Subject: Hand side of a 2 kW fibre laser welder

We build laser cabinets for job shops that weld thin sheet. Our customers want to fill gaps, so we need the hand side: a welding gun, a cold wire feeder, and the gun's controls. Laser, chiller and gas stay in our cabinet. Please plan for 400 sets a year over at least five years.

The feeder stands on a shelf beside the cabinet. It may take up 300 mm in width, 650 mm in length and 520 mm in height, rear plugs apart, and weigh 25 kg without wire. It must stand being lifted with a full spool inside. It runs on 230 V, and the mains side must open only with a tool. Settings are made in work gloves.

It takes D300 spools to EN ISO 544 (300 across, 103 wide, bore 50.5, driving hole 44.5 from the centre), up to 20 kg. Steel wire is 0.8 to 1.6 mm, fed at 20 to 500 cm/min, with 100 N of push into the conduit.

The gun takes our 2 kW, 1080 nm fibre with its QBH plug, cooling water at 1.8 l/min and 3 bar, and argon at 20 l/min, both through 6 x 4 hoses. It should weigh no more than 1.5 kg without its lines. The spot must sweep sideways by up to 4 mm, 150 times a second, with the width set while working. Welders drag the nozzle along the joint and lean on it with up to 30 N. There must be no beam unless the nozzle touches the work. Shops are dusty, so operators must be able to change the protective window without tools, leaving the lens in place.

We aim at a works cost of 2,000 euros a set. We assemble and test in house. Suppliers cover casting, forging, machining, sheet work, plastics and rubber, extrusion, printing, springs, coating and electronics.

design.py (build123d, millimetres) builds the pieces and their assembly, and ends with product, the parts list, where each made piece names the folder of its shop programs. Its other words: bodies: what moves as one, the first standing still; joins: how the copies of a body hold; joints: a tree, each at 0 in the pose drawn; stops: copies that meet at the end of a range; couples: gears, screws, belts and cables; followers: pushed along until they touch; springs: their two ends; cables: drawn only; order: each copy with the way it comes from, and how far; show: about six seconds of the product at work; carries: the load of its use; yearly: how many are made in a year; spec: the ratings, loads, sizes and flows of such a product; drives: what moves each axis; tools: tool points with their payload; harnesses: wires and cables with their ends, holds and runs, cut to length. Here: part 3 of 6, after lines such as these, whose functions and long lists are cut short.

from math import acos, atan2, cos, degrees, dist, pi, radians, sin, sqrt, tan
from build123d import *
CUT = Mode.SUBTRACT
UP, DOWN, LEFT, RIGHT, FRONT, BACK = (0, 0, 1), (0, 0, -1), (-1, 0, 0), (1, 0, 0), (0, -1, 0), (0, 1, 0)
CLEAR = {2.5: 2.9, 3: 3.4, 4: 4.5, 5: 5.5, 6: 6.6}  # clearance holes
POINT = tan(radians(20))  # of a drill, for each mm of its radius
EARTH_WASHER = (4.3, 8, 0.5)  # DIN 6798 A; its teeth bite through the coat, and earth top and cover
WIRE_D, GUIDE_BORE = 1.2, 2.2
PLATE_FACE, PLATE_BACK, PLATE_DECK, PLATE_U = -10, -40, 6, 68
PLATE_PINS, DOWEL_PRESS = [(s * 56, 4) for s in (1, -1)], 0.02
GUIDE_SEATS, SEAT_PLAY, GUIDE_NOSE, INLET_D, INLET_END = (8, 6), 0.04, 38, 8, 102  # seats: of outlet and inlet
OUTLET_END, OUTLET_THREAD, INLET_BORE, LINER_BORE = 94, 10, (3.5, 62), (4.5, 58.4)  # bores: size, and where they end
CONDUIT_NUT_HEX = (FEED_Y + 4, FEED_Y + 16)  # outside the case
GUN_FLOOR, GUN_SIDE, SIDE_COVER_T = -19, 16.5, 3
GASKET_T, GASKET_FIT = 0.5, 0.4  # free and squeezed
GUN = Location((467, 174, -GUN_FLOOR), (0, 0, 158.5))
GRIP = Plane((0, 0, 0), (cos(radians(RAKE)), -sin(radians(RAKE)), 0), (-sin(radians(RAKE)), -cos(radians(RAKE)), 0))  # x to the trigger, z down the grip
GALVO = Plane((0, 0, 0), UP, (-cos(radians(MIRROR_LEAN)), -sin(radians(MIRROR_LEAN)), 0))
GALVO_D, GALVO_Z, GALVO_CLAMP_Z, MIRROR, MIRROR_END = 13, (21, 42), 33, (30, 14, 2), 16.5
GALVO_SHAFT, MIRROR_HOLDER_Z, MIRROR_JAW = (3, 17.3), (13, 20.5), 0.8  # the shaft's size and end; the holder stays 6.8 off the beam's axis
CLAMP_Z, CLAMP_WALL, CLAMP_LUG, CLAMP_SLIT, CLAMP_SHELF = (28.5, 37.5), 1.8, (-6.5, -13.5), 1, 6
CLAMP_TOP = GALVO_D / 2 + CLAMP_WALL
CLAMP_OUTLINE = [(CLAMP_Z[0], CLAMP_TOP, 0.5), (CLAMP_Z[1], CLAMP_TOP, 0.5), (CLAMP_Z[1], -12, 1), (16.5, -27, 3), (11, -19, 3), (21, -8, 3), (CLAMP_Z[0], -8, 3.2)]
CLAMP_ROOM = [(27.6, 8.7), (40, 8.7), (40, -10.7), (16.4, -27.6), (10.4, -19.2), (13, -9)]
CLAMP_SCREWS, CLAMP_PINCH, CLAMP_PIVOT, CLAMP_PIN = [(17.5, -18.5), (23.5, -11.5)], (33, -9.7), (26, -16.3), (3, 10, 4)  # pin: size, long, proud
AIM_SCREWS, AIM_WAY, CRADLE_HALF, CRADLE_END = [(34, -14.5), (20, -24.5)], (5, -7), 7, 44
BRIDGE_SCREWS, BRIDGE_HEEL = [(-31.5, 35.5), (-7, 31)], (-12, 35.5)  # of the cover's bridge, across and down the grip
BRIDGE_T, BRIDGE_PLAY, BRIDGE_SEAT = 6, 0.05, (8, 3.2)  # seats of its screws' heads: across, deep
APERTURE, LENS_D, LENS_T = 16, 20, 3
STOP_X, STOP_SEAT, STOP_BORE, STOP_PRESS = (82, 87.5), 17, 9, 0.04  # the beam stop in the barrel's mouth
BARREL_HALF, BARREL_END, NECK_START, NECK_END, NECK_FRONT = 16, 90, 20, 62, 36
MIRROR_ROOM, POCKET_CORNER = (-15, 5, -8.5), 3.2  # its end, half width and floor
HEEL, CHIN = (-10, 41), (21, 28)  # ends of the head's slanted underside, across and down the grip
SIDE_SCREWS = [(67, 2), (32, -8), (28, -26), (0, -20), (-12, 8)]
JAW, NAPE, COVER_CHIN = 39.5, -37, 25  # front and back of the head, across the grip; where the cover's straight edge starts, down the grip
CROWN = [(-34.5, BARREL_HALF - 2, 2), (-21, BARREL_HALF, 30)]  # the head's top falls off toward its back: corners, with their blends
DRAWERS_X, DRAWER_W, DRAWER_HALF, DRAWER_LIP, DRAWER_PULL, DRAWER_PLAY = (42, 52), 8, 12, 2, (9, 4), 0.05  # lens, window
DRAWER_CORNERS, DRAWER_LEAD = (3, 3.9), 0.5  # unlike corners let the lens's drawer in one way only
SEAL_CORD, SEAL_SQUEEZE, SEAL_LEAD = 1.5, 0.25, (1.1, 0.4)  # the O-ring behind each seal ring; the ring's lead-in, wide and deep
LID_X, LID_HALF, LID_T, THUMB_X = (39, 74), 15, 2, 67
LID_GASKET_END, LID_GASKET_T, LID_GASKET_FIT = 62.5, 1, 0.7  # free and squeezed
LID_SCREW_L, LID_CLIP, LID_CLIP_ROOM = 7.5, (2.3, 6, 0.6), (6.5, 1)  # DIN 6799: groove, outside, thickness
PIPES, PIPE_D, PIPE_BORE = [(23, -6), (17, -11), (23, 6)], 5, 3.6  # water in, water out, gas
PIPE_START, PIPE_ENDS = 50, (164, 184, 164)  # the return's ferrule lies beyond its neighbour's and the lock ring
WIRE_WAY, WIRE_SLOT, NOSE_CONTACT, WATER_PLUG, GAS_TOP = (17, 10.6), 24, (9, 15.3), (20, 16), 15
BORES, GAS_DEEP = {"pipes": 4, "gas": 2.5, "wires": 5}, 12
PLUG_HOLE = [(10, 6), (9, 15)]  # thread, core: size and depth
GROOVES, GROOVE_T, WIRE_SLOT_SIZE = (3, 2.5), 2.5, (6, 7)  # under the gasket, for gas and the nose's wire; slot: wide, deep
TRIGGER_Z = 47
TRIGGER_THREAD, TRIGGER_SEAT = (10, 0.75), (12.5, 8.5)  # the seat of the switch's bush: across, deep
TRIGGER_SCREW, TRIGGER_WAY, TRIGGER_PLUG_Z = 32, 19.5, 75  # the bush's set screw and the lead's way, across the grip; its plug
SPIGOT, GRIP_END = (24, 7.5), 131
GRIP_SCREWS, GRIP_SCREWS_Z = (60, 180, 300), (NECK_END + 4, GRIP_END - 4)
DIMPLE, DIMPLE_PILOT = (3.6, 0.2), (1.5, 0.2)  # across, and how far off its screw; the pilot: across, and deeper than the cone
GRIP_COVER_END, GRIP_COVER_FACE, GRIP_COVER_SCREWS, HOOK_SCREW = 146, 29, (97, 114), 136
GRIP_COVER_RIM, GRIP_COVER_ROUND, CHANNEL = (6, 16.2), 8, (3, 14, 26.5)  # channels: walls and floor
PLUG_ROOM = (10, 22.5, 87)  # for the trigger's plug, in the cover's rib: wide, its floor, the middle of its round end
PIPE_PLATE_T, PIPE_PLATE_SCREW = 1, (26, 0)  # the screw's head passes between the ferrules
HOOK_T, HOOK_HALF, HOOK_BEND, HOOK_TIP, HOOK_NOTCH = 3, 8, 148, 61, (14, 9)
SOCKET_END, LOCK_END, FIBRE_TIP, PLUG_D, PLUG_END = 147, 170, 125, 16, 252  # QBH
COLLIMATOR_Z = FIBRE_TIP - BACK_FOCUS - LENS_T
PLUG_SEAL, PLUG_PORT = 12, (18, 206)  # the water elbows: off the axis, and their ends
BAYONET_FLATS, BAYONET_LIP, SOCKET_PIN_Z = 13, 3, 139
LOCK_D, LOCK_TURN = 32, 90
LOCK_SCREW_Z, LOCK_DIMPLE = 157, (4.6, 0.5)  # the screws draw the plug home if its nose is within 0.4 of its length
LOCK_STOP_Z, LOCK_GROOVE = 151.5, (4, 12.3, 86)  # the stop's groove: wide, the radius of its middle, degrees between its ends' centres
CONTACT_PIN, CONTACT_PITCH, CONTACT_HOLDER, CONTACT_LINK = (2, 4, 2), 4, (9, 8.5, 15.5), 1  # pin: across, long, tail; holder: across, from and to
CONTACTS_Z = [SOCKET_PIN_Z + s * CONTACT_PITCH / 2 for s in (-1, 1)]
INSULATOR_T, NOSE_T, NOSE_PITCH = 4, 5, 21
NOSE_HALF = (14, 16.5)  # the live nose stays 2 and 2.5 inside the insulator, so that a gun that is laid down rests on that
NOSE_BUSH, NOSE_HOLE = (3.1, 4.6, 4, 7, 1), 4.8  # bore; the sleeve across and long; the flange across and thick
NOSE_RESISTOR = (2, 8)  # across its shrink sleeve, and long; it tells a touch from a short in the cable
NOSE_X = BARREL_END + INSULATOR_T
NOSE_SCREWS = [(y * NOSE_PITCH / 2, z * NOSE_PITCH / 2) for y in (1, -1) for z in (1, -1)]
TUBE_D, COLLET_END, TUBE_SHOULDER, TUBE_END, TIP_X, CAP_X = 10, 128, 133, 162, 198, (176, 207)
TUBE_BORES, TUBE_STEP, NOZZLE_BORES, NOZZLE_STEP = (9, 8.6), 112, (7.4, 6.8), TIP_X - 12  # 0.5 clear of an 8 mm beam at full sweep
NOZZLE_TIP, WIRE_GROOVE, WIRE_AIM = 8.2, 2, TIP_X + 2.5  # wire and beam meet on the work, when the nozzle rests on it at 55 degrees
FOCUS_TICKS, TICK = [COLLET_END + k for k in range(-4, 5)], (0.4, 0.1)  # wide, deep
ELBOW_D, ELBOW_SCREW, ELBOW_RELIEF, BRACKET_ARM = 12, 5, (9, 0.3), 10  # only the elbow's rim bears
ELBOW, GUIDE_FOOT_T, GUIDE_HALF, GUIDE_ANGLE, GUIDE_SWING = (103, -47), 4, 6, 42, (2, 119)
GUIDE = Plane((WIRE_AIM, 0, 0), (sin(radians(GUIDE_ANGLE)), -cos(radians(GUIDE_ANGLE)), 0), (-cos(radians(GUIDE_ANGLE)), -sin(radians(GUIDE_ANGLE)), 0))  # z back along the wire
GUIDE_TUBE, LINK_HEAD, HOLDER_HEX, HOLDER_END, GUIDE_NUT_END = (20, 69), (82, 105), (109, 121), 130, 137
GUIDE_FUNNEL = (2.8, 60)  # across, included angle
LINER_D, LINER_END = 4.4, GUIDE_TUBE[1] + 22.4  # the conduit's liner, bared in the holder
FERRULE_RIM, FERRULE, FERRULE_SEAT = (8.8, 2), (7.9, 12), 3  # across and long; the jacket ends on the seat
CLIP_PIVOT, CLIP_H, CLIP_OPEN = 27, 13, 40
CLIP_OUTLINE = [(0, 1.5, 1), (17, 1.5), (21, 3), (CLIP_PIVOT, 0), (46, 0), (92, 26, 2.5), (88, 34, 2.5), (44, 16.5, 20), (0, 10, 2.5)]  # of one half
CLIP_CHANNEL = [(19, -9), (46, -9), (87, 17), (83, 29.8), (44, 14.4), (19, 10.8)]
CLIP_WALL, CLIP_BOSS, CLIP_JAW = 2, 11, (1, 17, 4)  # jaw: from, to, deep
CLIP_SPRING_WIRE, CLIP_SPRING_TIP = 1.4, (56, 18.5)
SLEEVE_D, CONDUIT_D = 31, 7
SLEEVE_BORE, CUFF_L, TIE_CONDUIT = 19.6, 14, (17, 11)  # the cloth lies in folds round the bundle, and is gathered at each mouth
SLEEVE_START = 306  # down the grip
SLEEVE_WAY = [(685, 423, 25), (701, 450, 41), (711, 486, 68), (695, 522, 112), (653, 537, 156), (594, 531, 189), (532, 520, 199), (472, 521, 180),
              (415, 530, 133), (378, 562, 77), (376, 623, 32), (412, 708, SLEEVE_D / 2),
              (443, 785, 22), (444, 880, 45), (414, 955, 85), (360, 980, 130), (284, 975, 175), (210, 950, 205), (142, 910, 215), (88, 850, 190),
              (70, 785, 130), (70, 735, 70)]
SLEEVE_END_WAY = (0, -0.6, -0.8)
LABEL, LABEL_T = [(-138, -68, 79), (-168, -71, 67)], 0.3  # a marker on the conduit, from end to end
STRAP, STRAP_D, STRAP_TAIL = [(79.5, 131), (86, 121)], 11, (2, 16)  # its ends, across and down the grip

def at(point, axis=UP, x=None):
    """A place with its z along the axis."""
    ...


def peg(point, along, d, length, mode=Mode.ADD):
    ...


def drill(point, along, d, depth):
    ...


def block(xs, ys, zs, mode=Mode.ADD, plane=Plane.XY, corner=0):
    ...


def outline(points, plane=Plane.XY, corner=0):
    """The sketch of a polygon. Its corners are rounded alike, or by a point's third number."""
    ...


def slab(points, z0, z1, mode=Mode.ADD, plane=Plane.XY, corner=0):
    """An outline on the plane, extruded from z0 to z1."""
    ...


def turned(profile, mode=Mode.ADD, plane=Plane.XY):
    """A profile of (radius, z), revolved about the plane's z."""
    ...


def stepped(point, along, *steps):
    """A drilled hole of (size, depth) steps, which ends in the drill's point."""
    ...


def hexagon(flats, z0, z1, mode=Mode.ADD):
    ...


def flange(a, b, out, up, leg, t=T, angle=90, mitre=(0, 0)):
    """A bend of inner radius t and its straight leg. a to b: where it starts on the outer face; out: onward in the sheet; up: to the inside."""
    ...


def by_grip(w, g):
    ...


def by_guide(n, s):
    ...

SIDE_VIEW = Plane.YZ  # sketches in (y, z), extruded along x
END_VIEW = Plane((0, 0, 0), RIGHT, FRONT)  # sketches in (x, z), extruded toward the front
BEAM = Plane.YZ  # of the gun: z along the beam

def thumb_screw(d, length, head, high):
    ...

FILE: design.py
def make_outlet_fitting():
    """z from the middle of the feed unit toward the front; the liner ends in its wide bore."""
    r, seat, thread, (wide, step) = GUIDE_BORE / 2, (GUIDE_SEATS[0] - SEAT_PLAY) / 2, OUTLET_END - OUTLET_THREAD, LINER_BORE
    with BuildPart() as fitting:
        hexagon(14, PLATE_U, thread - 2)
        turned([(0, GUIDE_NOSE), (1.9, GUIDE_NOSE), (seat, GUIDE_NOSE + 8), (seat, PLATE_U), (5, PLATE_U), (5, OUTLET_END - 0.6),
                (4.4, OUTLET_END), (0, OUTLET_END)])
        turned([(0, GUIDE_NOSE), (r + 0.4, GUIDE_NOSE), (r, GUIDE_NOSE + 0.4), (r, step - 0.4), (wide / 2, step), (wide / 2, OUTLET_END), (0, OUTLET_END)], CUT)
    return fitting.part


def conduit_nut(start, seat, hex_from, end, flats):
    """An M10 x 1 union nut that clamps the rim of the conduit's ferrule on the seat."""
    rim, bore = seat + FERRULE_RIM[1], FERRULE[0] / 2 + 0.05
    hexagon(flats, hex_from, end - 2)
    turned([(0, start), (6.4, start), (6.4, end - 1), (5.4, end), (0, end)])
    turned([(0, start), (5, start), (5, seat), (4.5, seat), (4.5, rim), (bore, rim), (bore, end), (0, end)], CUT)


def make_conduit_ferrule():
    """Crimped on liner and jacket; z from the face of its rim."""
    (rim, thick), (d, length) = FERRULE_RIM, FERRULE
    with BuildPart() as ferrule:
        turned([(LINER_D / 2, 0), (rim / 2, 0), (rim / 2, thick), (d / 2, thick), (d / 2, length - 0.2), (d / 2 - 0.2, length),
                (CONDUIT_D / 2, length), (CONDUIT_D / 2, FERRULE_SEAT), (LINER_D / 2, FERRULE_SEAT)])
    return ferrule.part


def make_conduit_end(bared, seat, end):
    """The coiled liner, bared ahead of the ferrule, and the jacket's first length."""
    jacket = seat + FERRULE_SEAT
    with BuildPart() as stub:
        turned([(GUIDE_BORE / 2, bared), (LINER_D / 2, bared), (LINER_D / 2, jacket), (CONDUIT_D / 2, jacket), (CONDUIT_D / 2, end), (GUIDE_BORE / 2, end)])
    return stub.part


def make_conduit_nut():
    with BuildPart() as nut:
        conduit_nut(OUTLET_END - OUTLET_THREAD, OUTLET_END, *CONDUIT_NUT_HEX, 14)
    return nut.part


# ================================================================ gun
GUN_BACK = [(*by_grip(NAPE, HEEL[1]), 3), *CROWN, (BARREL_END, BARREL_HALF), (BARREL_END, -BARREL_HALF), (37, -BARREL_HALF, 4.2)]
GUN_OUTLINE = [*GUN_BACK, (*by_grip(JAW, CHIN[1]), 2), (*by_grip(*CHIN), 4.2), (*by_grip(*HEEL), 3)]
COVER_OUTLINE = [*GUN_BACK, (*by_grip(JAW, COVER_CHIN), 2), (*by_grip(*CHIN), 4.2), (*by_grip(*HEEL), 3)]
GALVO_CLAMP_AT = tuple(GALVO.from_local_coords((0, 0, GALVO_CLAMP_Z)))[:2]  # here the cover's tail is screwed to its bridge
BRIDGE_CORNERS = [GALVO_CLAMP_AT, *[by_grip(*p) for p in (BRIDGE_SCREWS[0], BRIDGE_HEEL, BRIDGE_SCREWS[1])]]
GAS_WAY = [by_grip(PIPES[2][0], GAS_TOP + 1), (25, -12.5), (78, -12.5), (78, -5)]
NOSE_WIRE = [(BARREL_END, NOSE_CONTACT[0]), (24, NOSE_CONTACT[0]), by_grip(WIRE_WAY[0] - 3, WIRE_SLOT)]
ALONG_GALVO, ALONG_GRIP = Plane((0, 0, 0), GALVO.z_dir, UP), Plane((0, 0, 0), GRIP.z_dir, UP)  # x down the grip, y to the trigger
FROM_TOP = Plane((0, 0, 0), RIGHT, BACK)
AIM_OUT = ALONG_GALVO.from_local_coords((*AIM_WAY, 0)).normalized()
AIM_TIPS = [ALONG_GALVO.from_local_coords((*p, (MIRROR_ROOM[2] - CLAMP_SLIT / 2) / 2)) for p in AIM_SCREWS]
GRIP_SCREW_WAYS = [Vector(RIGHT).rotate(Axis.Z, angle) for angle in GRIP_SCREWS]
LOCK_WAYS = [Vector(side).rotate(Axis.Z, -LOCK_TURN / 2) for side in (FRONT, BACK)]
SPIGOT_R = SPIGOT[0] / 2 - 0.02
# Each dimple: the middle of its mouth, the way out of it, and its size
NECK_DIMPLES = [(out * SPIGOT_R + (0, 0, GRIP_SCREWS_Z[0] - DIMPLE[1]), out, DIMPLE[0]) for out in GRIP_SCREW_WAYS]
SOCKET_DIMPLES = [*[(out * SPIGOT_R + (0, 0, GRIP_SCREWS_Z[1] + DIMPLE[1]), out, DIMPLE[0]) for out in GRIP_SCREW_WAYS],
                  *[(out * SPIGOT_R + (0, 0, LOCK_SCREW_Z - LOCK_DIMPLE[1]), out, LOCK_DIMPLE[0]) for out in LOCK_WAYS]]
WIRE_LINE = Plane(BEAM.location.inverse() * GUIDE.location)  # the guide's axis, seen from the nozzle


def dimples(places, plane=Plane.XY):
    """Cones of 90 degrees for cone-point screws."""
    pilot, deeper = DIMPLE_PILOT[0] / 2, DIMPLE_PILOT[1]
    for mouth, out, d in places:
        turned([(0, 0), (d / 2, 0), (pilot, d / 2 - pilot), (pilot, d / 2 + deeper), (0, d / 2 + deeper + pilot * POINT)], CUT,
               Plane(plane.location * at(mouth, -out)))


def bridge_outline(radius):
    with BuildSketch(Plane.XY.offset(GUN_SIDE - BRIDGE_T)) as sketch:
        Polygon(*BRIDGE_CORNERS, align=None)
        offset(amount=radius)
    return sketch.sketch


def drawer_outline(x, corners, grow=0):
    """Seen from the gun's top. corners: the radius at each end."""
    x0, x1, half, (near, far) = x - grow, x + DRAWER_W + grow, DRAWER_HALF + grow, [r + grow for r in corners]
    return [(x0, -half, near), (x1, -half, near), (x1, half, far), (x0, half, far)]


DRAWER_SHAPES = list(zip(DRAWERS_X, (DRAWER_CORNERS, DRAWER_CORNERS[:1] * 2)))


def make_gun_body():
    tip, seat = NECK_END + SPIGOT[1], BARREL_HALF - LID_T
    well = seat - LID_GASKET_FIT
    with BuildPart() as body:
        slab(GUN_OUTLINE, GUN_FLOOR, GUN_SIDE)
        slab([by_grip(HEEL[0] - 3, HEEL[1]), by_grip(CHIN[0], HEEL[1]), by_grip(CHIN[0], NECK_START), by_grip(HEEL[0] - 3, NECK_START)], -GUN_SIDE, GUN_SIDE)
        with BuildSketch(GRIP.offset(NECK_START)) as neck:
            Circle(GUN_SIDE)
            Rectangle(NECK_FRONT, 2 * GUN_SIDE, align=(Align.MIN, Align.CENTER))
            fillet(neck.vertices().group_by(Axis.X)[-1], 10)
        extrude(amount=NECK_END - NECK_START)
        # The grip's spigot, and the beam's way
        turned([(0, NECK_END), (SPIGOT_R, NECK_END), (SPIGOT_R, tip - 0.4), (SPIGOT_R - 0.4, tip), (0, tip)], plane=GRIP)
        dimples(NECK_DIMPLES, GRIP)
        drill((0, 0, 0), RIGHT, APERTURE, BARREL_END)
        drill((STOP_X[0], 0, 0), RIGHT, STOP_SEAT, BARREL_END - STOP_X[0])
        drill((0, 0, 0), GRIP.z_dir, APERTURE, tip)
        # Mirror chamber, the galvanometer's cradle and the room of its clamp
        end, half, floor = MIRROR_ROOM
        block((end, GALVO_Z[0]), (-half, half), (floor, GUN_SIDE), CUT, ALONG_GALVO, POCKET_CORNER)
        block((GALVO_Z[0] - 3, CRADLE_END), (-CRADLE_HALF, CRADLE_HALF), (floor, GUN_SIDE), CUT, ALONG_GALVO, POCKET_CORNER)
        slab(CLAMP_ROOM, floor, GUN_SIDE, CUT, ALONG_GALVO, POCKET_CORNER)
        for p, d, deep in (*[(p, 3, 6.5) for p in CLAMP_SCREWS], (CLAMP_PIVOT, CLAMP_PIN[0] + 0.02, CLAMP_PIN[2] + 1)):
            drill(ALONG_GALVO.from_local_coords((*p, floor)), DOWN, d, deep)
        for p in AIM_TIPS:
            drill(p, AIM_OUT, 4, 8)
        extrude(bridge_outline(POCKET_CORNER), BRIDGE_T, dir=UP, mode=CUT)
        for p in BRIDGE_SCREWS:
            drill((*by_grip(*p), GUN_SIDE - BRIDGE_T), DOWN, 3, 7)
        # Drawers, their lid and its gasket
        block((LID_X[0] - 0.2, LID_X[1] + 0.2), (-LID_HALF - 0.2, LID_HALF + 0.2), (seat, BARREL_HALF), CUT, FROM_TOP, POCKET_CORNER)
        block((LID_X[0] - 0.2, LID_GASKET_END + 0.2), (-LID_HALF - 0.2, LID_HALF + 0.2), (well, seat), CUT, FROM_TOP, POCKET_CORNER)
        for shape in DRAWER_SHAPES:
            slab(drawer_outline(*shape, DRAWER_PLAY), -DRAWER_HALF, well, CUT, FROM_TOP)
        mouths = body.faces().filter_by(Axis.Y).filter_by_position(Axis.Y, well - 0.1, well + 0.1)[0].inner_wires()
        chamfer(mouths.edges(), DRAWER_LEAD)
        drill((THUMB_X, 0, 0), BACK, 3, BARREL_HALF)
        drill((THUMB_X, seat, 0), FRONT, *LID_CLIP_ROOM)
        # Water and gas
        for p, end in zip(PIPES, (WATER_PLUG[1], WATER_PLUG[1], GAS_TOP)):
            stepped(GRIP.from_local_coords((*p, NECK_END)), -GRIP.z_dir, (PIPE_D + 0.1, NECK_END - PIPE_START), (BORES["pipes"], NECK_END - end))
        stepped((*by_grip(*WATER_PLUG), GUN_FLOOR), UP, *PLUG_HOLE)
        for p in (GAS_WAY[0], GAS_WAY[-1]):
            drill((*p, GUN_SIDE), DOWN, BORES["gas"], GAS_DEEP)
        with BuildSketch(Plane.XY.offset(GUN_SIDE)):
            for path, width in zip((GAS_WAY, NOSE_WIRE), GROOVES):
                for p, q in zip(path, path[1:]):
                    SlotCenterPoint((Vector(p) + Vector(q)) / 2, q, width)
        extrude(amount=-GROOVE_T, mode=CUT)
        # Wires of galvanometer and nose
        with BuildSketch(ALONG_GRIP.offset(GUN_SIDE)):
            SlotCenterPoint((WIRE_SLOT, 0), (WIRE_SLOT, WIRE_WAY[0]), WIRE_SLOT_SIZE[0])
        extrude(amount=-WIRE_SLOT_SIZE[1], mode=CUT)
        stepped(GRIP.from_local_coords((*WIRE_WAY, NECK_END)), -GRIP.z_dir, (BORES["wires"], NECK_END - WIRE_SLOT))
        # The trigger's seat; its lead has a way of its own, apart from the optics
        trigger = GRIP.from_local_coords((NECK_FRONT, 0, TRIGGER_Z))
        drill(trigger, -GRIP.x_dir, *TRIGGER_SEAT)
        stepped(trigger, -GRIP.x_dir, (BORES["wires"], NECK_FRONT - TRIGGER_WAY + 2))
        stepped(GRIP.from_local_coords((TRIGGER_WAY, 0, NECK_END)), -GRIP.z_dir, (BORES["pipes"], NECK_END - TRIGGER_Z))
        drill(GRIP.from_local_coords((TRIGGER_SCREW, 0, NECK_END)), -GRIP.z_dir, 4, NECK_END - TRIGGER_Z)
        for x, y in SIDE_SCREWS:
            drill((x, y, GUN_SIDE), DOWN, 3, 6.5)
        for y, z in NOSE_SCREWS:
            drill((BARREL_END, y, z), LEFT, 3, 9)
    return body.part


def make_side_gasket():
    """Drawn free: the cover squeezes it by a fifth."""
    with BuildPart() as gasket:
        slab(COVER_OUTLINE, 0, GASKET_T)
        for p in (*SIDE_SCREWS, GALVO_CLAMP_AT):
            drill((*p, 0), UP, CLEAR[3], GASKET_T)
    return gasket.part


def make_side_cover():
    with BuildPart() as cover:
        slab(COVER_OUTLINE, 0, SIDE_COVER_T)
        chamfer(cover.edges().group_by(Axis.Z)[-1], 0.8)
        with Locations(*[(x, y, SIDE_COVER_T) for x, y in (*SIDE_SCREWS, GALVO_CLAMP_AT)]):
            CounterSinkHole(CLEAR[3] / 2, 3.36, counter_sink_angle=90)
    return cover.part


def make_cover_bridge():
    """Spans the galvanometer's clamp without touching it, so that the cover's tail screw leaves the aim alone."""
    with BuildPart() as bridge:
        extrude(bridge_outline(POCKET_CORNER - BRIDGE_PLAY), BRIDGE_T, dir=UP)
        drill((*GALVO_CLAMP_AT, GUN_SIDE), DOWN, 3, BRIDGE_T)
        with Locations(*[(*by_grip(*p), GUN_SIDE) for p in BRIDGE_SCREWS]):
            CounterBoreHole(CLEAR[3] / 2, BRIDGE_SEAT[0] / 2, BRIDGE_SEAT[1])
    return bridge.part


def make_beam_stop():
    """Its black cone takes the beam's fringe into the cooled body, before it can reach the nose."""
    (start, end), r = STOP_X, (STOP_SEAT + STOP_PRESS) / 2
    with BuildPart() as stop:
        turned([(APERTURE / 2 - 1, start), (r - 0.2, start), (r, start + 0.6), (r, end), (STOP_BORE / 2, end), (STOP_BORE / 2, end - 0.5)])
    return stop.part


def make_galvanometer():
    with BuildPart() as case:
        turned([(1.52, GALVO_Z[0]), (GALVO_D / 2, GALVO_Z[0]), (GALVO_D / 2, GALVO_Z[1]), (0, GALVO_Z[1]), (0, GALVO_Z[0] + 10), (1.52, GALVO_Z[0] + 10)])
    return case.part


def make_mirror():
    """Its face lies on the galvanometer's axis."""
    length, w, t = MIRROR
    with BuildPart() as mirror:
        with BuildSketch(END_VIEW) as glass:
            with Locations((0, MIRROR_END - length / 2)):
                Rectangle(w, length)
            chamfer(glass.vertices(), 3)
        extrude(amount=-t)
    return mirror.part


def make_mirror_holder():
    """Mirror and shaft are bonded into it in one jig; its front jaw is cut back from the beam."""
    (low, high), (d, end) = MIRROR_HOLDER_Z, GALVO_SHAFT
    with BuildPart() as holder:
        turned([(0, low), (3, low), (3, high - 0.5), (2.5, high), (d / 2, high), (d / 2, end - 0.2), (0, end - 0.2)])
        for ys in ((0, MIRROR[2]), (-3, -MIRROR_JAW)):
            block((-3, 3), ys, (low, MIRROR_END), CUT)
    return holder.part


def make_galvanometer_shaft():
    with BuildPart() as shaft:
        peg((0, 0, GALVO_SHAFT[1]), UP, GALVO_SHAFT[0] - 0.02, GALVO_Z[0] + 10 - GALVO_SHAFT[1])
    return shaft.part


def make_galvanometer_clamp():
    """A slit collar on a foot. The galvanometer is turned in it until the pilot spot passes the nozzle, and pinched;
    two screws in the head's back swing the foot about its pin to set the spot's height."""
    floor, slit, (start, end), (near, far) = MIRROR_ROOM[2], CLAMP_SLIT / 2, CLAMP_Z, CLAMP_LUG
    with BuildPart() as clamp:
        slab(CLAMP_OUTLINE, floor, CLAMP_TOP)
        block((0, start), (-30, 10), (-slit, CLAMP_TOP), CUT)
        for edge, low, high in ((far, -slit, CLAMP_TOP), (near, CLAMP_SHELF, CLAMP_TOP), (0, -slit, slit)):
            block((start, end), (-30, edge), (low, high), CUT)
        drill((end, 0, 0), LEFT, GALVO_D, end)
        for p, d in (*[(p, CLEAR[3]) for p in CLAMP_SCREWS], (CLAMP_PINCH, 3), (CLAMP_PIVOT, CLAMP_PIN[0] - DOWEL_PRESS)):
            drill((*p, floor), UP, d, -floor)
        drill((*CLAMP_PINCH, 0), UP, CLEAR[3], CLAMP_SHELF)
    return clamp.part


def lens_drawer(x, corners, top):
    seat = LENS_D / 2 + 0.05
    slab(drawer_outline(x, corners), -DRAWER_HALF, top, plane=FROM_TOP)
    turned([(0, 0), (APERTURE / 2, 0), (APERTURE / 2, DRAWER_LIP), (seat, DRAWER_LIP), (seat, DRAWER_W), (0, DRAWER_W)], CUT, BEAM.offset(x))


DRAWER_TOP = BARREL_HALF - LID_T - LID_GASKET_FIT


def make_drawer():
    """Of the focusing lens; a screw in the tapped hole draws it out."""
    with BuildPart() as drawer:
        lens_drawer(*DRAWER_SHAPES[0], DRAWER_TOP)
        drill((DRAWERS_X[0] + DRAWER_PULL[1], DRAWER_TOP, DRAWER_PULL[0]), FRONT, 3, 4.5)
    return drawer.part


def make_window_drawer():
    """Its flange is the lid of both pockets, so it fits one way only; the captive screw jacks it out and is its handle."""
    with BuildPart() as drawer:
        lens_drawer(*DRAWER_SHAPES[1], BARREL_HALF)
        block(LID_X, (-LID_HALF, LID_HALF), (-DRAWER_HALF, 0.3 - DRAWER_HALF), CUT, FROM_TOP)  # it hangs by its flange
        block(LID_X, (-LID_HALF, LID_HALF), (BARREL_HALF - LID_T, BARREL_HALF), plane=FROM_TOP, corner=3)
        drill((THUMB_X, BARREL_HALF, 0), FRONT, 3.2, LID_T)
    return drawer.part


def make_seal_ring():
    """Slides on the pocket's wall, pressed there by the O-ring that holds the lens on its seat."""
    r, (wide, deep), top = LENS_D / 2 + 0.03, SEAL_LEAD, DRAWER_W + DRAWER_PLAY
    back = DRAWER_LIP + LENS_T + SEAL_CORD - SEAL_SQUEEZE
    with BuildPart() as ring:
        turned([(APERTURE / 2, back), (r, back), (r, top - deep), (r - wide, top), (APERTURE / 2, top)])
    return ring.part


def make_o_ring():
    with BuildPart() as ring:
        Torus((LENS_D - SEAL_CORD) / 2, SEAL_CORD / 2)
    return ring.part


def make_lens(crown):
    """Fused silica, flat below; crown 0 is the protective window."""
    r = LENS_D / 2
    with BuildPart() as lens:
        with BuildSketch(Plane.XZ):
            with BuildLine():
                Polyline((0, LENS_T + crown), (0, 0), (r, 0), (r, LENS_T), (APERTURE / 2, LENS_T))
                if crown:
                    TangentArc((0, LENS_T + crown), (APERTURE / 2, LENS_T), tangent=(1, 0))
                else:
                    Line((0, LENS_T), (APERTURE / 2, LENS_T))
            make_face()
        revolve(axis=Axis.Z)
    return lens.part


def make_lid_gasket():
    """Drawn free. It stays in its well, over the lens's drawer, while the window is changed."""
    with BuildPart() as gasket:
        block((LID_X[0], LID_GASKET_END), (-LID_HALF, LID_HALF), (0, LID_GASKET_T), corner=3)
        slab(drawer_outline(*DRAWER_SHAPES[1], 0.3), 0, LID_GASKET_T, CUT)
    return gasket.part


def make_lid_screw():
    with BuildPart() as screw:
        thumb_screw(3, LID_SCREW_L, 9, 9)
        turned([(LID_CLIP[0] / 2, -LID_T - 0.1), (2, -LID_T - 0.1), (2, -LID_T - 0.8), (LID_CLIP[0] / 2, -LID_T - 0.8)], CUT)
    return screw.part


def make_trigger_switch():
    with BuildPart() as switch:
        turned([(0, -8), (5, -8), (5, 0), (6.5, 0), (6.5, 1.5), (4.05, 1.5), (4.05, -4), (0, -4)])
    return switch.part


def make_trigger_bush():
    """The switch is screwed into it on the bench, and both slide into the neck without a turn of the lead."""
    r, long = TRIGGER_SEAT[0] / 2 - 0.03, TRIGGER_SEAT[1]
    with BuildPart() as bush:
        turned([(TRIGGER_THREAD[0] / 2, -long), (r - 0.3, -long), (r, 0.3 - long), (r, 0), (TRIGGER_THREAD[0] / 2, 0)])
    return bush.part


def make_trigger_button():
    with BuildPart() as button:
        turned([(0, -3), (4, -3), (4, 4.5), (3, 5.5), (0, 5.5)])
    return button.part

def make_grip():
    """At each end three cone-point screws bear on the far flanks of a spigot's dimples, and draw neck and fibre socket against it."""
    r, seat = SPIGOT[0] / 2, COLLIMATOR_Z + LENS_T
    start, end = NECK_END + SPIGOT[1] + 0.5, GRIP_END - SPIGOT[1] - 0.5
    with BuildPart() as grip:
        turned([(10.5, start), (r, start), (r, NECK_END + 0.3), (r + 0.3, NECK_END), (GUN_SIDE - 0.5, NECK_END), (GUN_SIDE, NECK_END + 0.5),
                (GUN_SIDE, GRIP_END), (r + 0.3, GRIP_END), (r, GRIP_END - 0.3), (r, end), (APERTURE / 2, end), (APERTURE / 2, seat),
                (LENS_D / 2 + 0.1, seat), (LENS_D / 2 + 0.1, COLLIMATOR_Z + 0.5), (10.5, COLLIMATOR_Z + 0.5)])
        for g in GRIP_COVER_SCREWS:
            drill((GUN_SIDE, 0, g), LEFT, 3, 6.8)
        for g in GRIP_SCREWS_Z:
            for out in GRIP_SCREW_WAYS:
                drill((0, 0, g), out, 4, GUN_SIDE)
    return grip.part


def make_lens_ring():
    with BuildPart() as ring:
        turned([(APERTURE / 2, COLLIMATOR_Z - 5), (10, COLLIMATOR_Z - 5), (10.5, COLLIMATOR_Z - 4.5), (10.5, COLLIMATOR_Z - 0.5), (10, COLLIMATOR_Z),
                (APERTURE / 2, COLLIMATOR_Z)])
        block((-11, 11), (-0.75, 0.75), (COLLIMATOR_Z - 5, COLLIMATOR_Z - 3.5), CUT)
    return ring.part


def slits(r, z0, z1):
    """Four slits that make a collet of a tube's end."""
    block((-r, r), (-0.5, 0.5), (z0, z1), CUT)
    block((-0.5, 0.5), (-r, r), (z0, z1), CUT)


def relief(r, start, shoulder):
    """The groove in which a thread of pitch 1 runs out."""
    return [(r, start), (r - 0.7, start), (r - 0.7, shoulder)]


def make_fibre_socket():
    """The QBH plug's nose seats in its cone; a pin against the plug's flat keeps it from turning. The lock ring runs on its neck."""
    r, start, end = PLUG_D / 2, GRIP_END - SPIGOT[1], LOCK_END - BAYONET_LIP - 2
    (holder, seat, _), (wide, middle, arc) = CONTACT_HOLDER, LOCK_GROOVE
    with BuildPart() as socket:
        turned([(r - 1, start), (SPIGOT_R - 0.4, start), (SPIGOT_R, start + 0.4), (SPIGOT_R, GRIP_END), (GUN_SIDE, GRIP_END),
                (GUN_SIDE, SOCKET_END - 0.5), (GUN_SIDE - 0.5, SOCKET_END), (SPIGOT_R, SOCKET_END), (SPIGOT_R, end - 0.6), (SPIGOT_R - 0.6, end),
                (r + 0.6, end), (r + 0.02, end - 1), (r + 0.02, FIBRE_TIP + 1.02), (r - 1, FIBRE_TIP)])
        drill((0, 0, SOCKET_PIN_Z), RIGHT, 2 - DOWEL_PRESS, GUN_SIDE)
        turned([(0, 0), (holder / 2 - 1, 0), (holder / 2 - 1, seat), (holder / 2 + 0.05, seat), (holder / 2 + 0.05, GUN_SIDE), (0, GUN_SIDE)], CUT,
               Plane((0, 0, SOCKET_PIN_Z), z_dir=FRONT))
        dimples(SOCKET_DIMPLES)
        with Locations(Pos(0, 0, LOCK_STOP_Z) * Rot(0, 0, -90 - arc / 2)):
            Torus(middle, wide / 2, major_angle=arc, align=None, mode=CUT)
            with PolarLocations(middle, 2, 0, arc, endpoint=True):
                Sphere(wide / 2, mode=CUT)
    return socket.part


def make_contact_holder():
    """Insulates the two linked spring pins that bridge the plug's interlock rings: the source emits only while the plug is home."""
    (d, start, end), (pin, long, tail) = CONTACT_HOLDER, CONTACT_PIN
    with BuildPart() as holder:
        turned([(0, start), (d / 2 - 0.3, start), (d / 2, start + 0.3), (d / 2, end), (0, end)])
        with BuildSketch(Plane.XY.offset(PLUG_D / 2)):
            SlotCenterToCenter(CONTACT_PITCH, pin)
        extrude(amount=long + tail, mode=CUT)
    return holder.part


def make_contact_link():
    with BuildPart() as link:
        Cylinder(CONTACT_LINK / 2, CONTACT_PITCH - 1)
    return link.part


def make_interlock_ring():
    """Set into the plug's nose on insulation of its own. It runs on under the flats, so that the plug works either way round."""
    with BuildPart() as ring:
        with BuildSketch():
            Circle(PLUG_D / 2)
            Rectangle(BAYONET_FLATS - 1, PLUG_D + 1, mode=Mode.INTERSECT)
            Circle(BAYONET_FLATS / 2 - 1.5, mode=CUT)
        extrude(amount=1, both=True)
    return ring.part


def make_fibre_lock_ring():
    """At one stop its lip passes the plug's flats; at the other, a quarter turn on, it lies behind the plug's shoulder.
    There its two cone-point screws find the socket's dimples, lock it, and draw the plug into its seat."""
    bore, r, lip = SPIGOT[0] / 2, LOCK_D / 2, LOCK_END - BAYONET_LIP
    with BuildPart() as ring:
        turned([(bore, SOCKET_END + 1), (r - 0.5, SOCKET_END + 1), (r, SOCKET_END + 1.5), (r, LOCK_END - 1), (r - 1, LOCK_END), (0, LOCK_END), (0, lip), (bore, lip)])
        with BuildSketch(Plane.XY.offset(lip)):
            RectangleRounded(PLUG_D + 1, BAYONET_FLATS + 0.3, 3.2)
        extrude(amount=BAYONET_LIP, mode=CUT)
        for out in LOCK_WAYS:
            drill((0, 0, LOCK_SCREW_Z), out, 4, r)
        drill((0, 0, LOCK_STOP_Z), LOCK_WAYS[0], 3, r)
    return ring.part


def make_fibre_plug():
    """A water-cooled QBH plug with its two elbows."""
    r, back, groove, ring = PLUG_D / 2, LOCK_END + PLUG_SEAL, LOCK_END - BAYONET_LIP, make_interlock_ring()
    with BuildPart() as plug:
        with BuildSketch(Plane.XZ):
            with BuildLine():
                Polyline((5, PLUG_END), (0, PLUG_END), (0, FIBRE_TIP), (r - 1, FIBRE_TIP), (r, FIBRE_TIP + 1), (r, groove), (BAYONET_FLATS / 2 - 0.2, groove),
                         (BAYONET_FLATS / 2 - 0.2, LOCK_END + 0.5), (r, LOCK_END + 0.5), (r, back), (12, back), (12, back + 20),
                         (10.5, back + 21), (10.5, back + 30))
                TangentArc((10.5, back + 30), (5, PLUG_END), tangent=(0, 1))
            make_face()
        revolve(axis=Axis.Z)
        for s in (-1, 1):
            block((s * BAYONET_FLATS / 2, s * PLUG_D), (-r, r), (FIBRE_TIP, groove), CUT)
            peg((s * 10, 0, back + 9), (s, 0, 0), 11, 13)
            peg((s * PLUG_PORT[0], 0, back + 9), UP, 10, PLUG_PORT[1] - back - 9)
        with Locations(*[(0, 0, z) for z in CONTACTS_Z]):
            add(ring, mode=CUT)
    return plug.part


def make_plug_seal():
    with BuildPart() as seal:
        turned([(PLUG_D / 2, LOCK_END), (10, LOCK_END), (11, LOCK_END - 1.4), (13, LOCK_END - 1.4), (14, LOCK_END), (14, LOCK_END + PLUG_SEAL - 1),
                (13, LOCK_END + PLUG_SEAL), (PLUG_D / 2, LOCK_END + PLUG_SEAL)])
    return seal.part


GRIP_COVER_SECTION = [(GRIP_COVER_RIM[0], -GRIP_COVER_RIM[1]), *[(GRIP_COVER_FACE, s * GRIP_COVER_RIM[1], GRIP_COVER_ROUND) for s in (-1, 1)], GRIP_COVER_RIM]


def make_grip_cover():
    """Hides pipes and wires along the front of the grip."""
    (near, far, floor), (wide, rib, room_end) = CHANNEL, PLUG_ROOM
    with BuildPart() as cover:
        with BuildSketch(Plane.XY.offset(NECK_END)):
            add(outline(GRIP_COVER_SECTION))
            Circle(GUN_SIDE, mode=CUT)
            with Locations((floor / 2, 0)), GridLocations(0, near + far, 1, 2):
                RectangleRounded(floor, far - near, 4, mode=CUT)
        extrude(amount=GRIP_COVER_END - NECK_END)
        with BuildSketch(SIDE_VIEW):
            SlotCenterPoint((0, NECK_END), (0, room_end), wide)
        extrude(amount=rib, mode=CUT)
        for g in GRIP_COVER_SCREWS:
            turned([(0, 0), (3, 0), (3, -1.5), (CLEAR[3] / 2, -1.5), (CLEAR[3] / 2, -14), (0, -14)], CUT, Plane((GRIP_COVER_FACE, 0, g), z_dir=RIGHT))
        drill((GRIP_COVER_FACE, 0, HOOK_SCREW), LEFT, 3, 8)
        drill((*PIPE_PLATE_SCREW, GRIP_COVER_END), DOWN, 2.5, 6.8)
    return cover.part


def make_pipe_plate():
    """Shuts the grip cover's end. The pipes are silver-soldered into it, so that it takes the hoses' pull."""
    with BuildPart() as plate:
        with BuildSketch():
            add(outline(GRIP_COVER_SECTION))
            Circle(GUN_SIDE + 0.1, mode=CUT)
            with Locations((0, PIPES[2][1])):  # cut back, so that the lead meets no edge
                Rectangle(GRIP_COVER_FACE, GUN_SIDE, align=Align.MIN, mode=CUT)
            with Locations(PIPES[2]):
                Circle(PIPE_D / 2 + 1.5)
            with Locations(*PIPES):
                Circle(PIPE_D / 2 + 0.05, mode=CUT)
            with Locations(PIPE_PLATE_SCREW):
                Circle(CLEAR[2.5] / 2, mode=CUT)
        extrude(amount=PIPE_PLATE_T)
    return plate.part


def make_conduit_hook():
    """Holds the conduit off the hand; it lies in the notch."""
    face = GRIP_COVER_FACE
    with BuildPart() as hook:
        block((face, face + HOOK_T), (-HOOK_HALF, HOOK_HALF), (HOOK_SCREW - 6, HOOK_BEND))
        flange((face, -HOOK_HALF, HOOK_BEND), (face, HOOK_HALF, HOOK_BEND), UP, RIGHT, HOOK_TIP - face - 2 * HOOK_T, HOOK_T)
        with BuildSketch(Plane.XY.offset(HOOK_BEND)), Locations((HOOK_TIP, 0)):
            SlotOverall(*HOOK_NOTCH)
        extrude(amount=2 * HOOK_T, mode=CUT)
        drill((face, 0, HOOK_SCREW), RIGHT, CLEAR[3], HOOK_T)
    return hook.part


def nose_flange(high, wide, z0, z1, hole):
    """z along the beam, x to the gun's top."""
    block((-high, high), (-wide, wide), (z0, z1), corner=4)
    for y, z in NOSE_SCREWS:
        drill((y, z, z0), UP, hole, z1 - z0)


def make_insulator():
    """Parts the nozzle from the body, so that touching the work closes the safety loop."""
    with BuildPart() as insulator:
        nose_flange(BARREL_HALF, -GUN_FLOOR, BARREL_END, NOSE_X, CLEAR[3])
        peg((0, 0, BARREL_END - 2), UP, STOP_SEAT - 0.04, 2)
        chamfer(insulator.edges().sort_by(Axis.Z)[0], 0.3)
        turned([(0, BARREL_END - 2), (5.5, BARREL_END - 2), (5.5, NOSE_X - 2.2), (7, NOSE_X - 2.2), (7, NOSE_X), (0, NOSE_X)], CUT)
        drill((*NOSE_CONTACT, BARREL_END), UP, 2.1, INSULATOR_T)
    return insulator.part


def make_spring_contact():
    """As it stands pressed in."""
    d, long, tail = CONTACT_PIN
    with BuildPart() as contact:
        turned([(0, -tail), (0.5, -tail), (0.5, 0), (d / 2, 0), (d / 2, long - 1), (0.6, long - 1), (0.6, long), (0, long)])
    return contact.part


def make_nose_resistor():
    """In its shrink sleeve; the lead at z = 0 is soldered to the nose contact's tail."""
    d, long = NOSE_RESISTOR
    with BuildPart() as resistor:
        turned([(0, 0), (0.25, 0), (0.25, -1), (d / 2, -1), (d / 2, 1 - long), (0.25, 1 - long), (0.25, -long), (0, -long)])
    return resistor.part


def make_nose():
    bore = TUBE_D / 2
    with BuildPart() as nose:
        nose_flange(*NOSE_HALF, NOSE_X, NOSE_X + NOSE_T, NOSE_HOLE)
        turned([(0, NOSE_X - 2), (6.6, NOSE_X - 2), (6.98, NOSE_X - 1.6), (6.98, NOSE_X), (7, NOSE_X), (7, COLLET_END - 9), (6.4, COLLET_END - 8.4),
                (6.4, COLLET_END - 6), (5.6, COLLET_END - 3), (0, COLLET_END - 3)])
        drill((0, 0, NOSE_X - 2), UP, 2 * bore, COLLET_END - NOSE_X + 2)
        slits(8, COLLET_END - 15, COLLET_END)
    return nose.part


def make_collet_nut():
    with BuildPart() as nut:
        turned([(7, COLLET_END - 21), (8.5, COLLET_END - 21), (8.5, COLLET_END - 6), (9.5, COLLET_END - 5), (9.5, COLLET_END - 0.5), (9, COLLET_END),
                (5.2, COLLET_END), (5.2, COLLET_END - 1.5),
                (6.5, COLLET_END - 6.4), (6.5, COLLET_END - 7.5), (7, COLLET_END - 7.5)])
    return nut.part


def make_focus_tube():
    """The rings give the focus, a millimetre each."""
    r, (wide, narrow), half = TUBE_D / 2 - 0.015, [d / 2 for d in TUBE_BORES], TICK[0] / 2
    with BuildPart() as tube:
        turned([(narrow, TUBE_STEP + (wide - narrow) * POINT), (wide, TUBE_STEP),
                (wide, NOSE_X + 2), (r - 0.2, NOSE_X + 2), (r, NOSE_X + 2.6), (r, TUBE_SHOULDER), (6.5, TUBE_SHOULDER), (7, TUBE_SHOULDER + 0.5),
                (7, TUBE_END - 0.5), (6.5, TUBE_END),
                (5, TUBE_END), (5, TUBE_END - 7.5), (4.5, TUBE_END - 7.5), (4.5, TUBE_END - 9.5), (narrow, TUBE_END - 9.5)])
        for z in FOCUS_TICKS:
            turned([(r - TICK[1], z - half), (r, z - half), (r, z + half), (r - TICK[1], z + half)], CUT)
    return tube.part


def make_nozzle():
    """The wire lies in the slanted groove of its lip, which leads it to the pool: the guide is swung in until it does."""
    wide, narrow = [d / 2 for d in NOZZLE_BORES]
    with BuildPart() as nozzle:
        turned([(wide, TUBE_END - 7), (4.4, TUBE_END - 7), (5, TUBE_END - 6.4), *relief(5, TUBE_END - 1.5, TUBE_END), (6, TUBE_END), (6, TIP_X - 14),
                (NOZZLE_TIP / 2, TIP_X), (narrow, TIP_X), (narrow, NOZZLE_STEP + (wide - narrow) * POINT), (wide, NOZZLE_STEP)])
        with BuildSketch(WIRE_LINE):
            SlotCenterPoint((WIRE_GROOVE, 0), (0, 0), WIRE_GROOVE)
        extrude(amount=GUIDE_TUBE[0], mode=CUT)
    return nozzle.part


def make_dust_cap():
    with BuildPart() as cap:
        peg((0, 0, CAP_X[0]), UP, 13.8, CAP_X[1] - CAP_X[0])
        fillet(cap.edges().sort_by(Axis.Z)[-1], 5)
        drill((0, 0, CAP_X[0]), UP, 11.8, CAP_X[1] - CAP_X[0] - 4)
    return cap.part


def make_guide_bracket():
    x = NOSE_X + NOSE_T
    with BuildPart() as bracket:
        block((-BARREL_HALF, -6), (-15, 15), (x, x + GUIDE_FOOT_T), plane=BEAM, corner=2)
        with BuildSketch():
            Polygon((x, -10), (x + GUIDE_FOOT_T, -10), (x + BRACKET_ARM, -BARREL_HALF - 2), (x + BRACKET_ARM, ELBOW[1]), (x, ELBOW[1]), align=None)
            with Locations(ELBOW):
                Circle(ELBOW_D / 2)
                Circle(CLEAR[ELBOW_SCREW] / 2, mode=CUT)
        extrude(amount=GUIDE_HALF)
        drill((x, 0, 0), RIGHT, 15, GUIDE_FOOT_T)
        for y, z in NOSE_SCREWS[2:]:
            drill((x, y, z), RIGHT, NOSE_HOLE, GUIDE_FOOT_T)
    return bracket.part


def make_guide_link():
    head = Vector(by_guide(0, sum(LINK_HEAD) / 2))
    with BuildPart() as link:
        with BuildSketch() as arm:
            SlotCenterPoint((head + Vector(ELBOW)) / 2, ELBOW, ELBOW_D)
            Polygon(*[by_guide(n, s) for n, ends in ((-7, LINK_HEAD), (7, LINK_HEAD[::-1])) for s in ends], align=None)
            fillet(arm.vertices().sort_by_distance(head)[:2], 1.6)
            with Locations(ELBOW):
                Circle(ELBOW_SCREW / 2, mode=CUT)
        extrude(amount=-GUIDE_HALF)
        drill((*ELBOW, 0), DOWN, *ELBOW_RELIEF)
        block((-7, 7), (-GUIDE_HALF, GUIDE_HALF), LINK_HEAD, plane=GUIDE)
        drill(GUIDE.from_local_coords((0, 0, LINK_HEAD[0])), GUIDE.z_dir, 8.2, LINK_HEAD[1] - LINK_HEAD[0])
        with BuildSketch(Plane.XY.offset(GUIDE_HALF)):
            SlotCenterPoint(head, by_guide(0, LINK_HEAD[1] - 8.5), 5)  # window
        extrude(amount=-GUIDE_HALF, mode=CUT)
    return link.part


def make_guide_holder():
    start = GUIDE_TUBE[1]
    with BuildPart() as holder:
        hexagon(13, *HOLDER_HEX)
        turned([(0, start), (3.4, start), (4, start + 0.6), (4, HOLDER_HEX[0]), (5, HOLDER_HEX[0]), (5, HOLDER_END - 0.6), (4.4, HOLDER_END), (0, HOLDER_END)])
        turned([(0, start), (2, start), (2, start + 8), (1.65, start + 8), (1.65, start + 9.2), (GUIDE_BORE / 2, start + 9.4), (GUIDE_BORE / 2, start + 22),
                (LINER_BORE[0] / 2, LINER_END), (LINER_BORE[0] / 2, HOLDER_END), (0, HOLDER_END)], CUT)
        drill((0, 0, sum(HOLDER_HEX) / 2), BACK, 3, 7)  # for the screw that holds the liner
    return holder.part


def make_liner_screw():
    with BuildPart() as screw:
        thumb_screw(3, 8, 8, 6)
    return screw.part


def make_guide_tube():
    """A funnel leads the wire's cut end into it."""
    (tip, seat), (mouth, angle) = GUIDE_TUBE, GUIDE_FUNNEL
    with BuildPart() as tube:
        turned([(0.9, tip), (1.3, tip), (2, tip + 10), (2, seat + 7.7), (1.7, seat + 8), (mouth / 2, seat + 8),
                (0.9, seat + 8 - (mouth / 2 - 0.9) / tan(radians(angle / 2)))])
    return tube.part


def make_guide_nut():
    with BuildPart() as nut:
        conduit_nut(HOLDER_HEX[1] + 2, HOLDER_END, HOLDER_HEX[1] + 3, GUIDE_NUT_END, 13)
    return nut.part


# ================================================================ clip and umbilical
def clip_half(side, inset, hole):
    """Jaw and handle on one side of the pivot, a channel open toward the other. inset: how much narrower it is on each face."""
    low, high, (start, end, deep) = inset, CLIP_H - inset, CLIP_JAW
    slab([(x, side * y, *rest) for x, y, *rest in CLIP_OUTLINE], low, high)
    peg((CLIP_PIVOT, 0, low), UP, CLIP_BOSS, high - low)
    slab([(x, side * y) for x, y in CLIP_CHANNEL], low + CLIP_WALL, high - CLIP_WALL, CUT)
    block((start, end), (0, side * deep), (CLIP_WALL + 1, CLIP_H - CLIP_WALL - 1), CUT)
    drill((CLIP_PIVOT, 0, 0), UP, hole, CLIP_H)


def make_clip_jaw(side):
    start, end, deep = CLIP_JAW
    teeth = [(x0 + x, side * y) for x0 in range(start, end, 4) for x, y in ((0, 1.5), (1.5, 0), (2.5, 0))]
    with BuildPart() as jaw:
        slab([(end, side * deep), (start, side * deep), *teeth, (end, side * 1.5)], CLIP_WALL + 1, CLIP_H - CLIP_WALL - 1)
    return jaw.part


def make_clip_spring():
    """A torsion spring round the rivet, with a leg in each handle."""
    with BuildPart() as spring:
        turned([(2.3, 4.3), (2.3 + CLIP_SPRING_WIRE, 4.3), (2.3 + CLIP_SPRING_WIRE, CLIP_H - 4.3), (2.3, CLIP_H - 4.3)], plane=Plane((CLIP_PIVOT, 0, 0)))
        for s in (-1, 1):
            root, tip = Vector(CLIP_PIVOT - 1.2, s * 2.8, CLIP_H / 2 + s * 1.2), Vector(CLIP_SPRING_TIP[0], s * CLIP_SPRING_TIP[1], CLIP_H / 2 + s * 1.2)
            peg(root, (tip - root).normalized(), CLIP_SPRING_WIRE, (tip - root).length)
    return spring.part


def make_clip_body():
    with BuildPart() as half:
        clip_half(1, 0, 4)
    return half.part


def make_clip_lever():
    """Nests in the other half."""
    with BuildPart() as half:
        clip_half(-1, CLIP_WALL + 0.1, 4.1)
    return half.part


def make_clip_rivet():
    with BuildPart() as rivet:
        turned([(0, 0), (2, 0), (2, CLIP_H), (3.2, CLIP_H), (2.4, CLIP_H + 1), (0, CLIP_H + 1)])
    return rivet.part


GRIP_AXIS = Plane(GUN * GRIP.location)
SLEEVE_PATH = Edge.make_spline([GRIP_AXIS.offset(SLEEVE_START).origin, *map(Vector, SLEEVE_WAY)], tangents=[GRIP_AXIS.z_dir, SLEEVE_END_WAY], scale=False)
MOUTHS = [Plane(SLEEVE_PATH @ t, Vector(UP).cross(SLEEVE_PATH % t), SLEEVE_PATH % t * (2 * t - 1)) for t in (0, 1)]


def make_umbilical_sleeve():
    with BuildPart() as sleeve:
        with BuildSketch(Plane(SLEEVE_PATH @ 0, z_dir=SLEEVE_PATH % 0)):
            Circle(SLEEVE_D / 2)
            Circle(SLEEVE_BORE / 2, mode=CUT)
        sweep(path=SLEEVE_PATH)
    return sleeve.part


def make_sleeve_cuff():
    r, neck = SLEEVE_D / 2, SLEEVE_BORE / 2
    with BuildPart() as cuff:
        turned([(neck, 0), (r, 0), (neck + 2, CUFF_L - 6), (neck + 2, CUFF_L), (neck, CUFF_L)])
    return cuff.part


def make_sleeve_tie():
    """Binds the wire conduit to the sleeve's mouth."""
    r, (x, y) = SLEEVE_BORE / 2 + 2, TIE_CONDUIT
    with BuildPart() as tie:
        with BuildSketch(Plane.XY.offset(CUFF_L - 5)):
            for grow, mode in ((1, Mode.ADD), (0, CUT)):
                Circle(r + grow, mode=mode)
                with Locations(TIE_CONDUIT):
                    Circle(CONDUIT_D / 2 + grow, mode=mode)
                if grow:
                    SlotCenterPoint((x / 2, y / 2), TIE_CONDUIT, 4)
                    with Locations((x + 6, y - 2)):
                        Rectangle(4.5, 5)
                        Rectangle(22, 1, rotation=-25, align=(Align.MIN, Align.CENTER))
        extrude(amount=3.6)
    return tie.part


def make_conduit_label():
    return make_ring(CONDUIT_D, CONDUIT_D + 2 * LABEL_T, dist(*LABEL))


def make_conduit_tape():
    """A strap wound round the conduit; its end hangs free."""
    thick, length = STRAP_TAIL
    with BuildPart() as strap:
        with BuildSketch():
            Circle(STRAP_D / 2)
            with Locations((0, STRAP_D / 2)):
                Rectangle(length, thick, align=(Align.MIN, Align.MAX))
            Circle(CONDUIT_D / 2, mode=CUT)
        extrude(amount=dist(*STRAP))
    return strap.part


# ================================================================ standard parts
def make_screw(kind, d, length):
    """The origin is under the head (a countersunk or set screw's: on its top), the shank points to -z."""
    across, high = {"ISO7045": {3: (5.6, 2.4), 4: (8, 3.1), 5: (9.5, 3.7)},
                    "ISO7380": {3: (5.7, 1.65), 5: (9.5, 2.75)}, "ISO4762": {2.5: (4.5, 2.5), 3: (5.5, 3), 4: (7, 4), 6: (10, 6)},
                    "ISO10642": {3: (6.72, 0)}, "ISO4026": {4: (4, 0), 5: (5, 0)}}[kind][d]
    r, lead = across / 2, 0.12 * d
    head = {"ISO4762": [(d / 2, 0), (r, 0), (r, 0.9 * high), (0.92 * r, high)], "ISO10642": [(d / 2, d / 2 - r), (r, 0)], "ISO4026": [(r, 0)],
            "ISO7380": [(d / 2, 0), (r, 0), (r, 0.15 * high), (0.8 * r, 0.62 * high),
                        (0.42 * r, high)]}.get(kind, [(d / 2, 0), (r, 0), (r, 0.45 * high), (0.85 * r, 0.78 * high), (0.6 * r, high)])
    with BuildPart() as screw:
        turned([(0, -length), (d / 2 - lead, -length), (d / 2, lead - length), *head, (0, high)])
        if kind == "ISO7045":
            block((-0.5 * d, 0.5 * d), (-0.1 * d, 0.1 * d), (0.45 * high, high), CUT)
            block((-0.1 * d, 0.1 * d), (-0.5 * d, 0.5 * d), (0.45 * high, high), CUT)
        else:
            hexagon({"ISO4762": 0.8, "ISO4026": 0.5}.get(kind, 0.62) * d, high - 0.4 * d, high, CUT)
    return screw.part


def make_nut(d, flats, high, collar=0):
    with BuildPart() as nut:
        hexagon(flats, 0, high)
        turned([(0, 0), (flats / 2, 0), (0.58 * flats, 0.046 * flats), (0.58 * flats, high - 0.046 * flats), (flats / 2, high), (0, high)], Mode.INTERSECT)
        if collar:
            turned([(0, high), (flats / 2 - 0.5, high), (flats / 2 - 1.6, high + collar), (0, high + collar)])
        drill((0, 0, 0), UP, d, high + collar)
    return nut.part


def make_ring(bore, outside, z1, z0=0):
    """Washers, spacers, standoffs, inserts, pipes, bearing rings, and coil springs at their fitted length."""
    with BuildPart() as ring:
        with BuildSketch(Plane.XY.offset(z0)):
            Circle(outside / 2)
            Circle(bore / 2, mode=CUT)
        extrude(amount=z1 - z0)
    return ring.part


def make_shoulder_washer(bore, sleeve, length, outside, t):
    with BuildPart() as washer:
        turned([(bore / 2, -length), (sleeve / 2, -length), (sleeve / 2, 0), (outside / 2, 0), (outside / 2, t), (bore / 2, t)])
    return washer.part


def make_serrated_washer():
    bore, outside, t = EARTH_WASHER
    with BuildPart() as washer:
        with BuildSketch():
            Circle(outside / 2)
            Circle(bore / 2, mode=CUT)
            with PolarLocations(outside / 2, 11):
                Rectangle(2, 0.4, mode=CUT)
        extrude(amount=t)
    return washer.part


def make_pin(d, length):
    with BuildPart() as pin:
        turned([(0, 0), (d / 2, 0), (d / 2, length - 0.12 * d), (0.38 * d, length), (0, length)])
    return pin.part
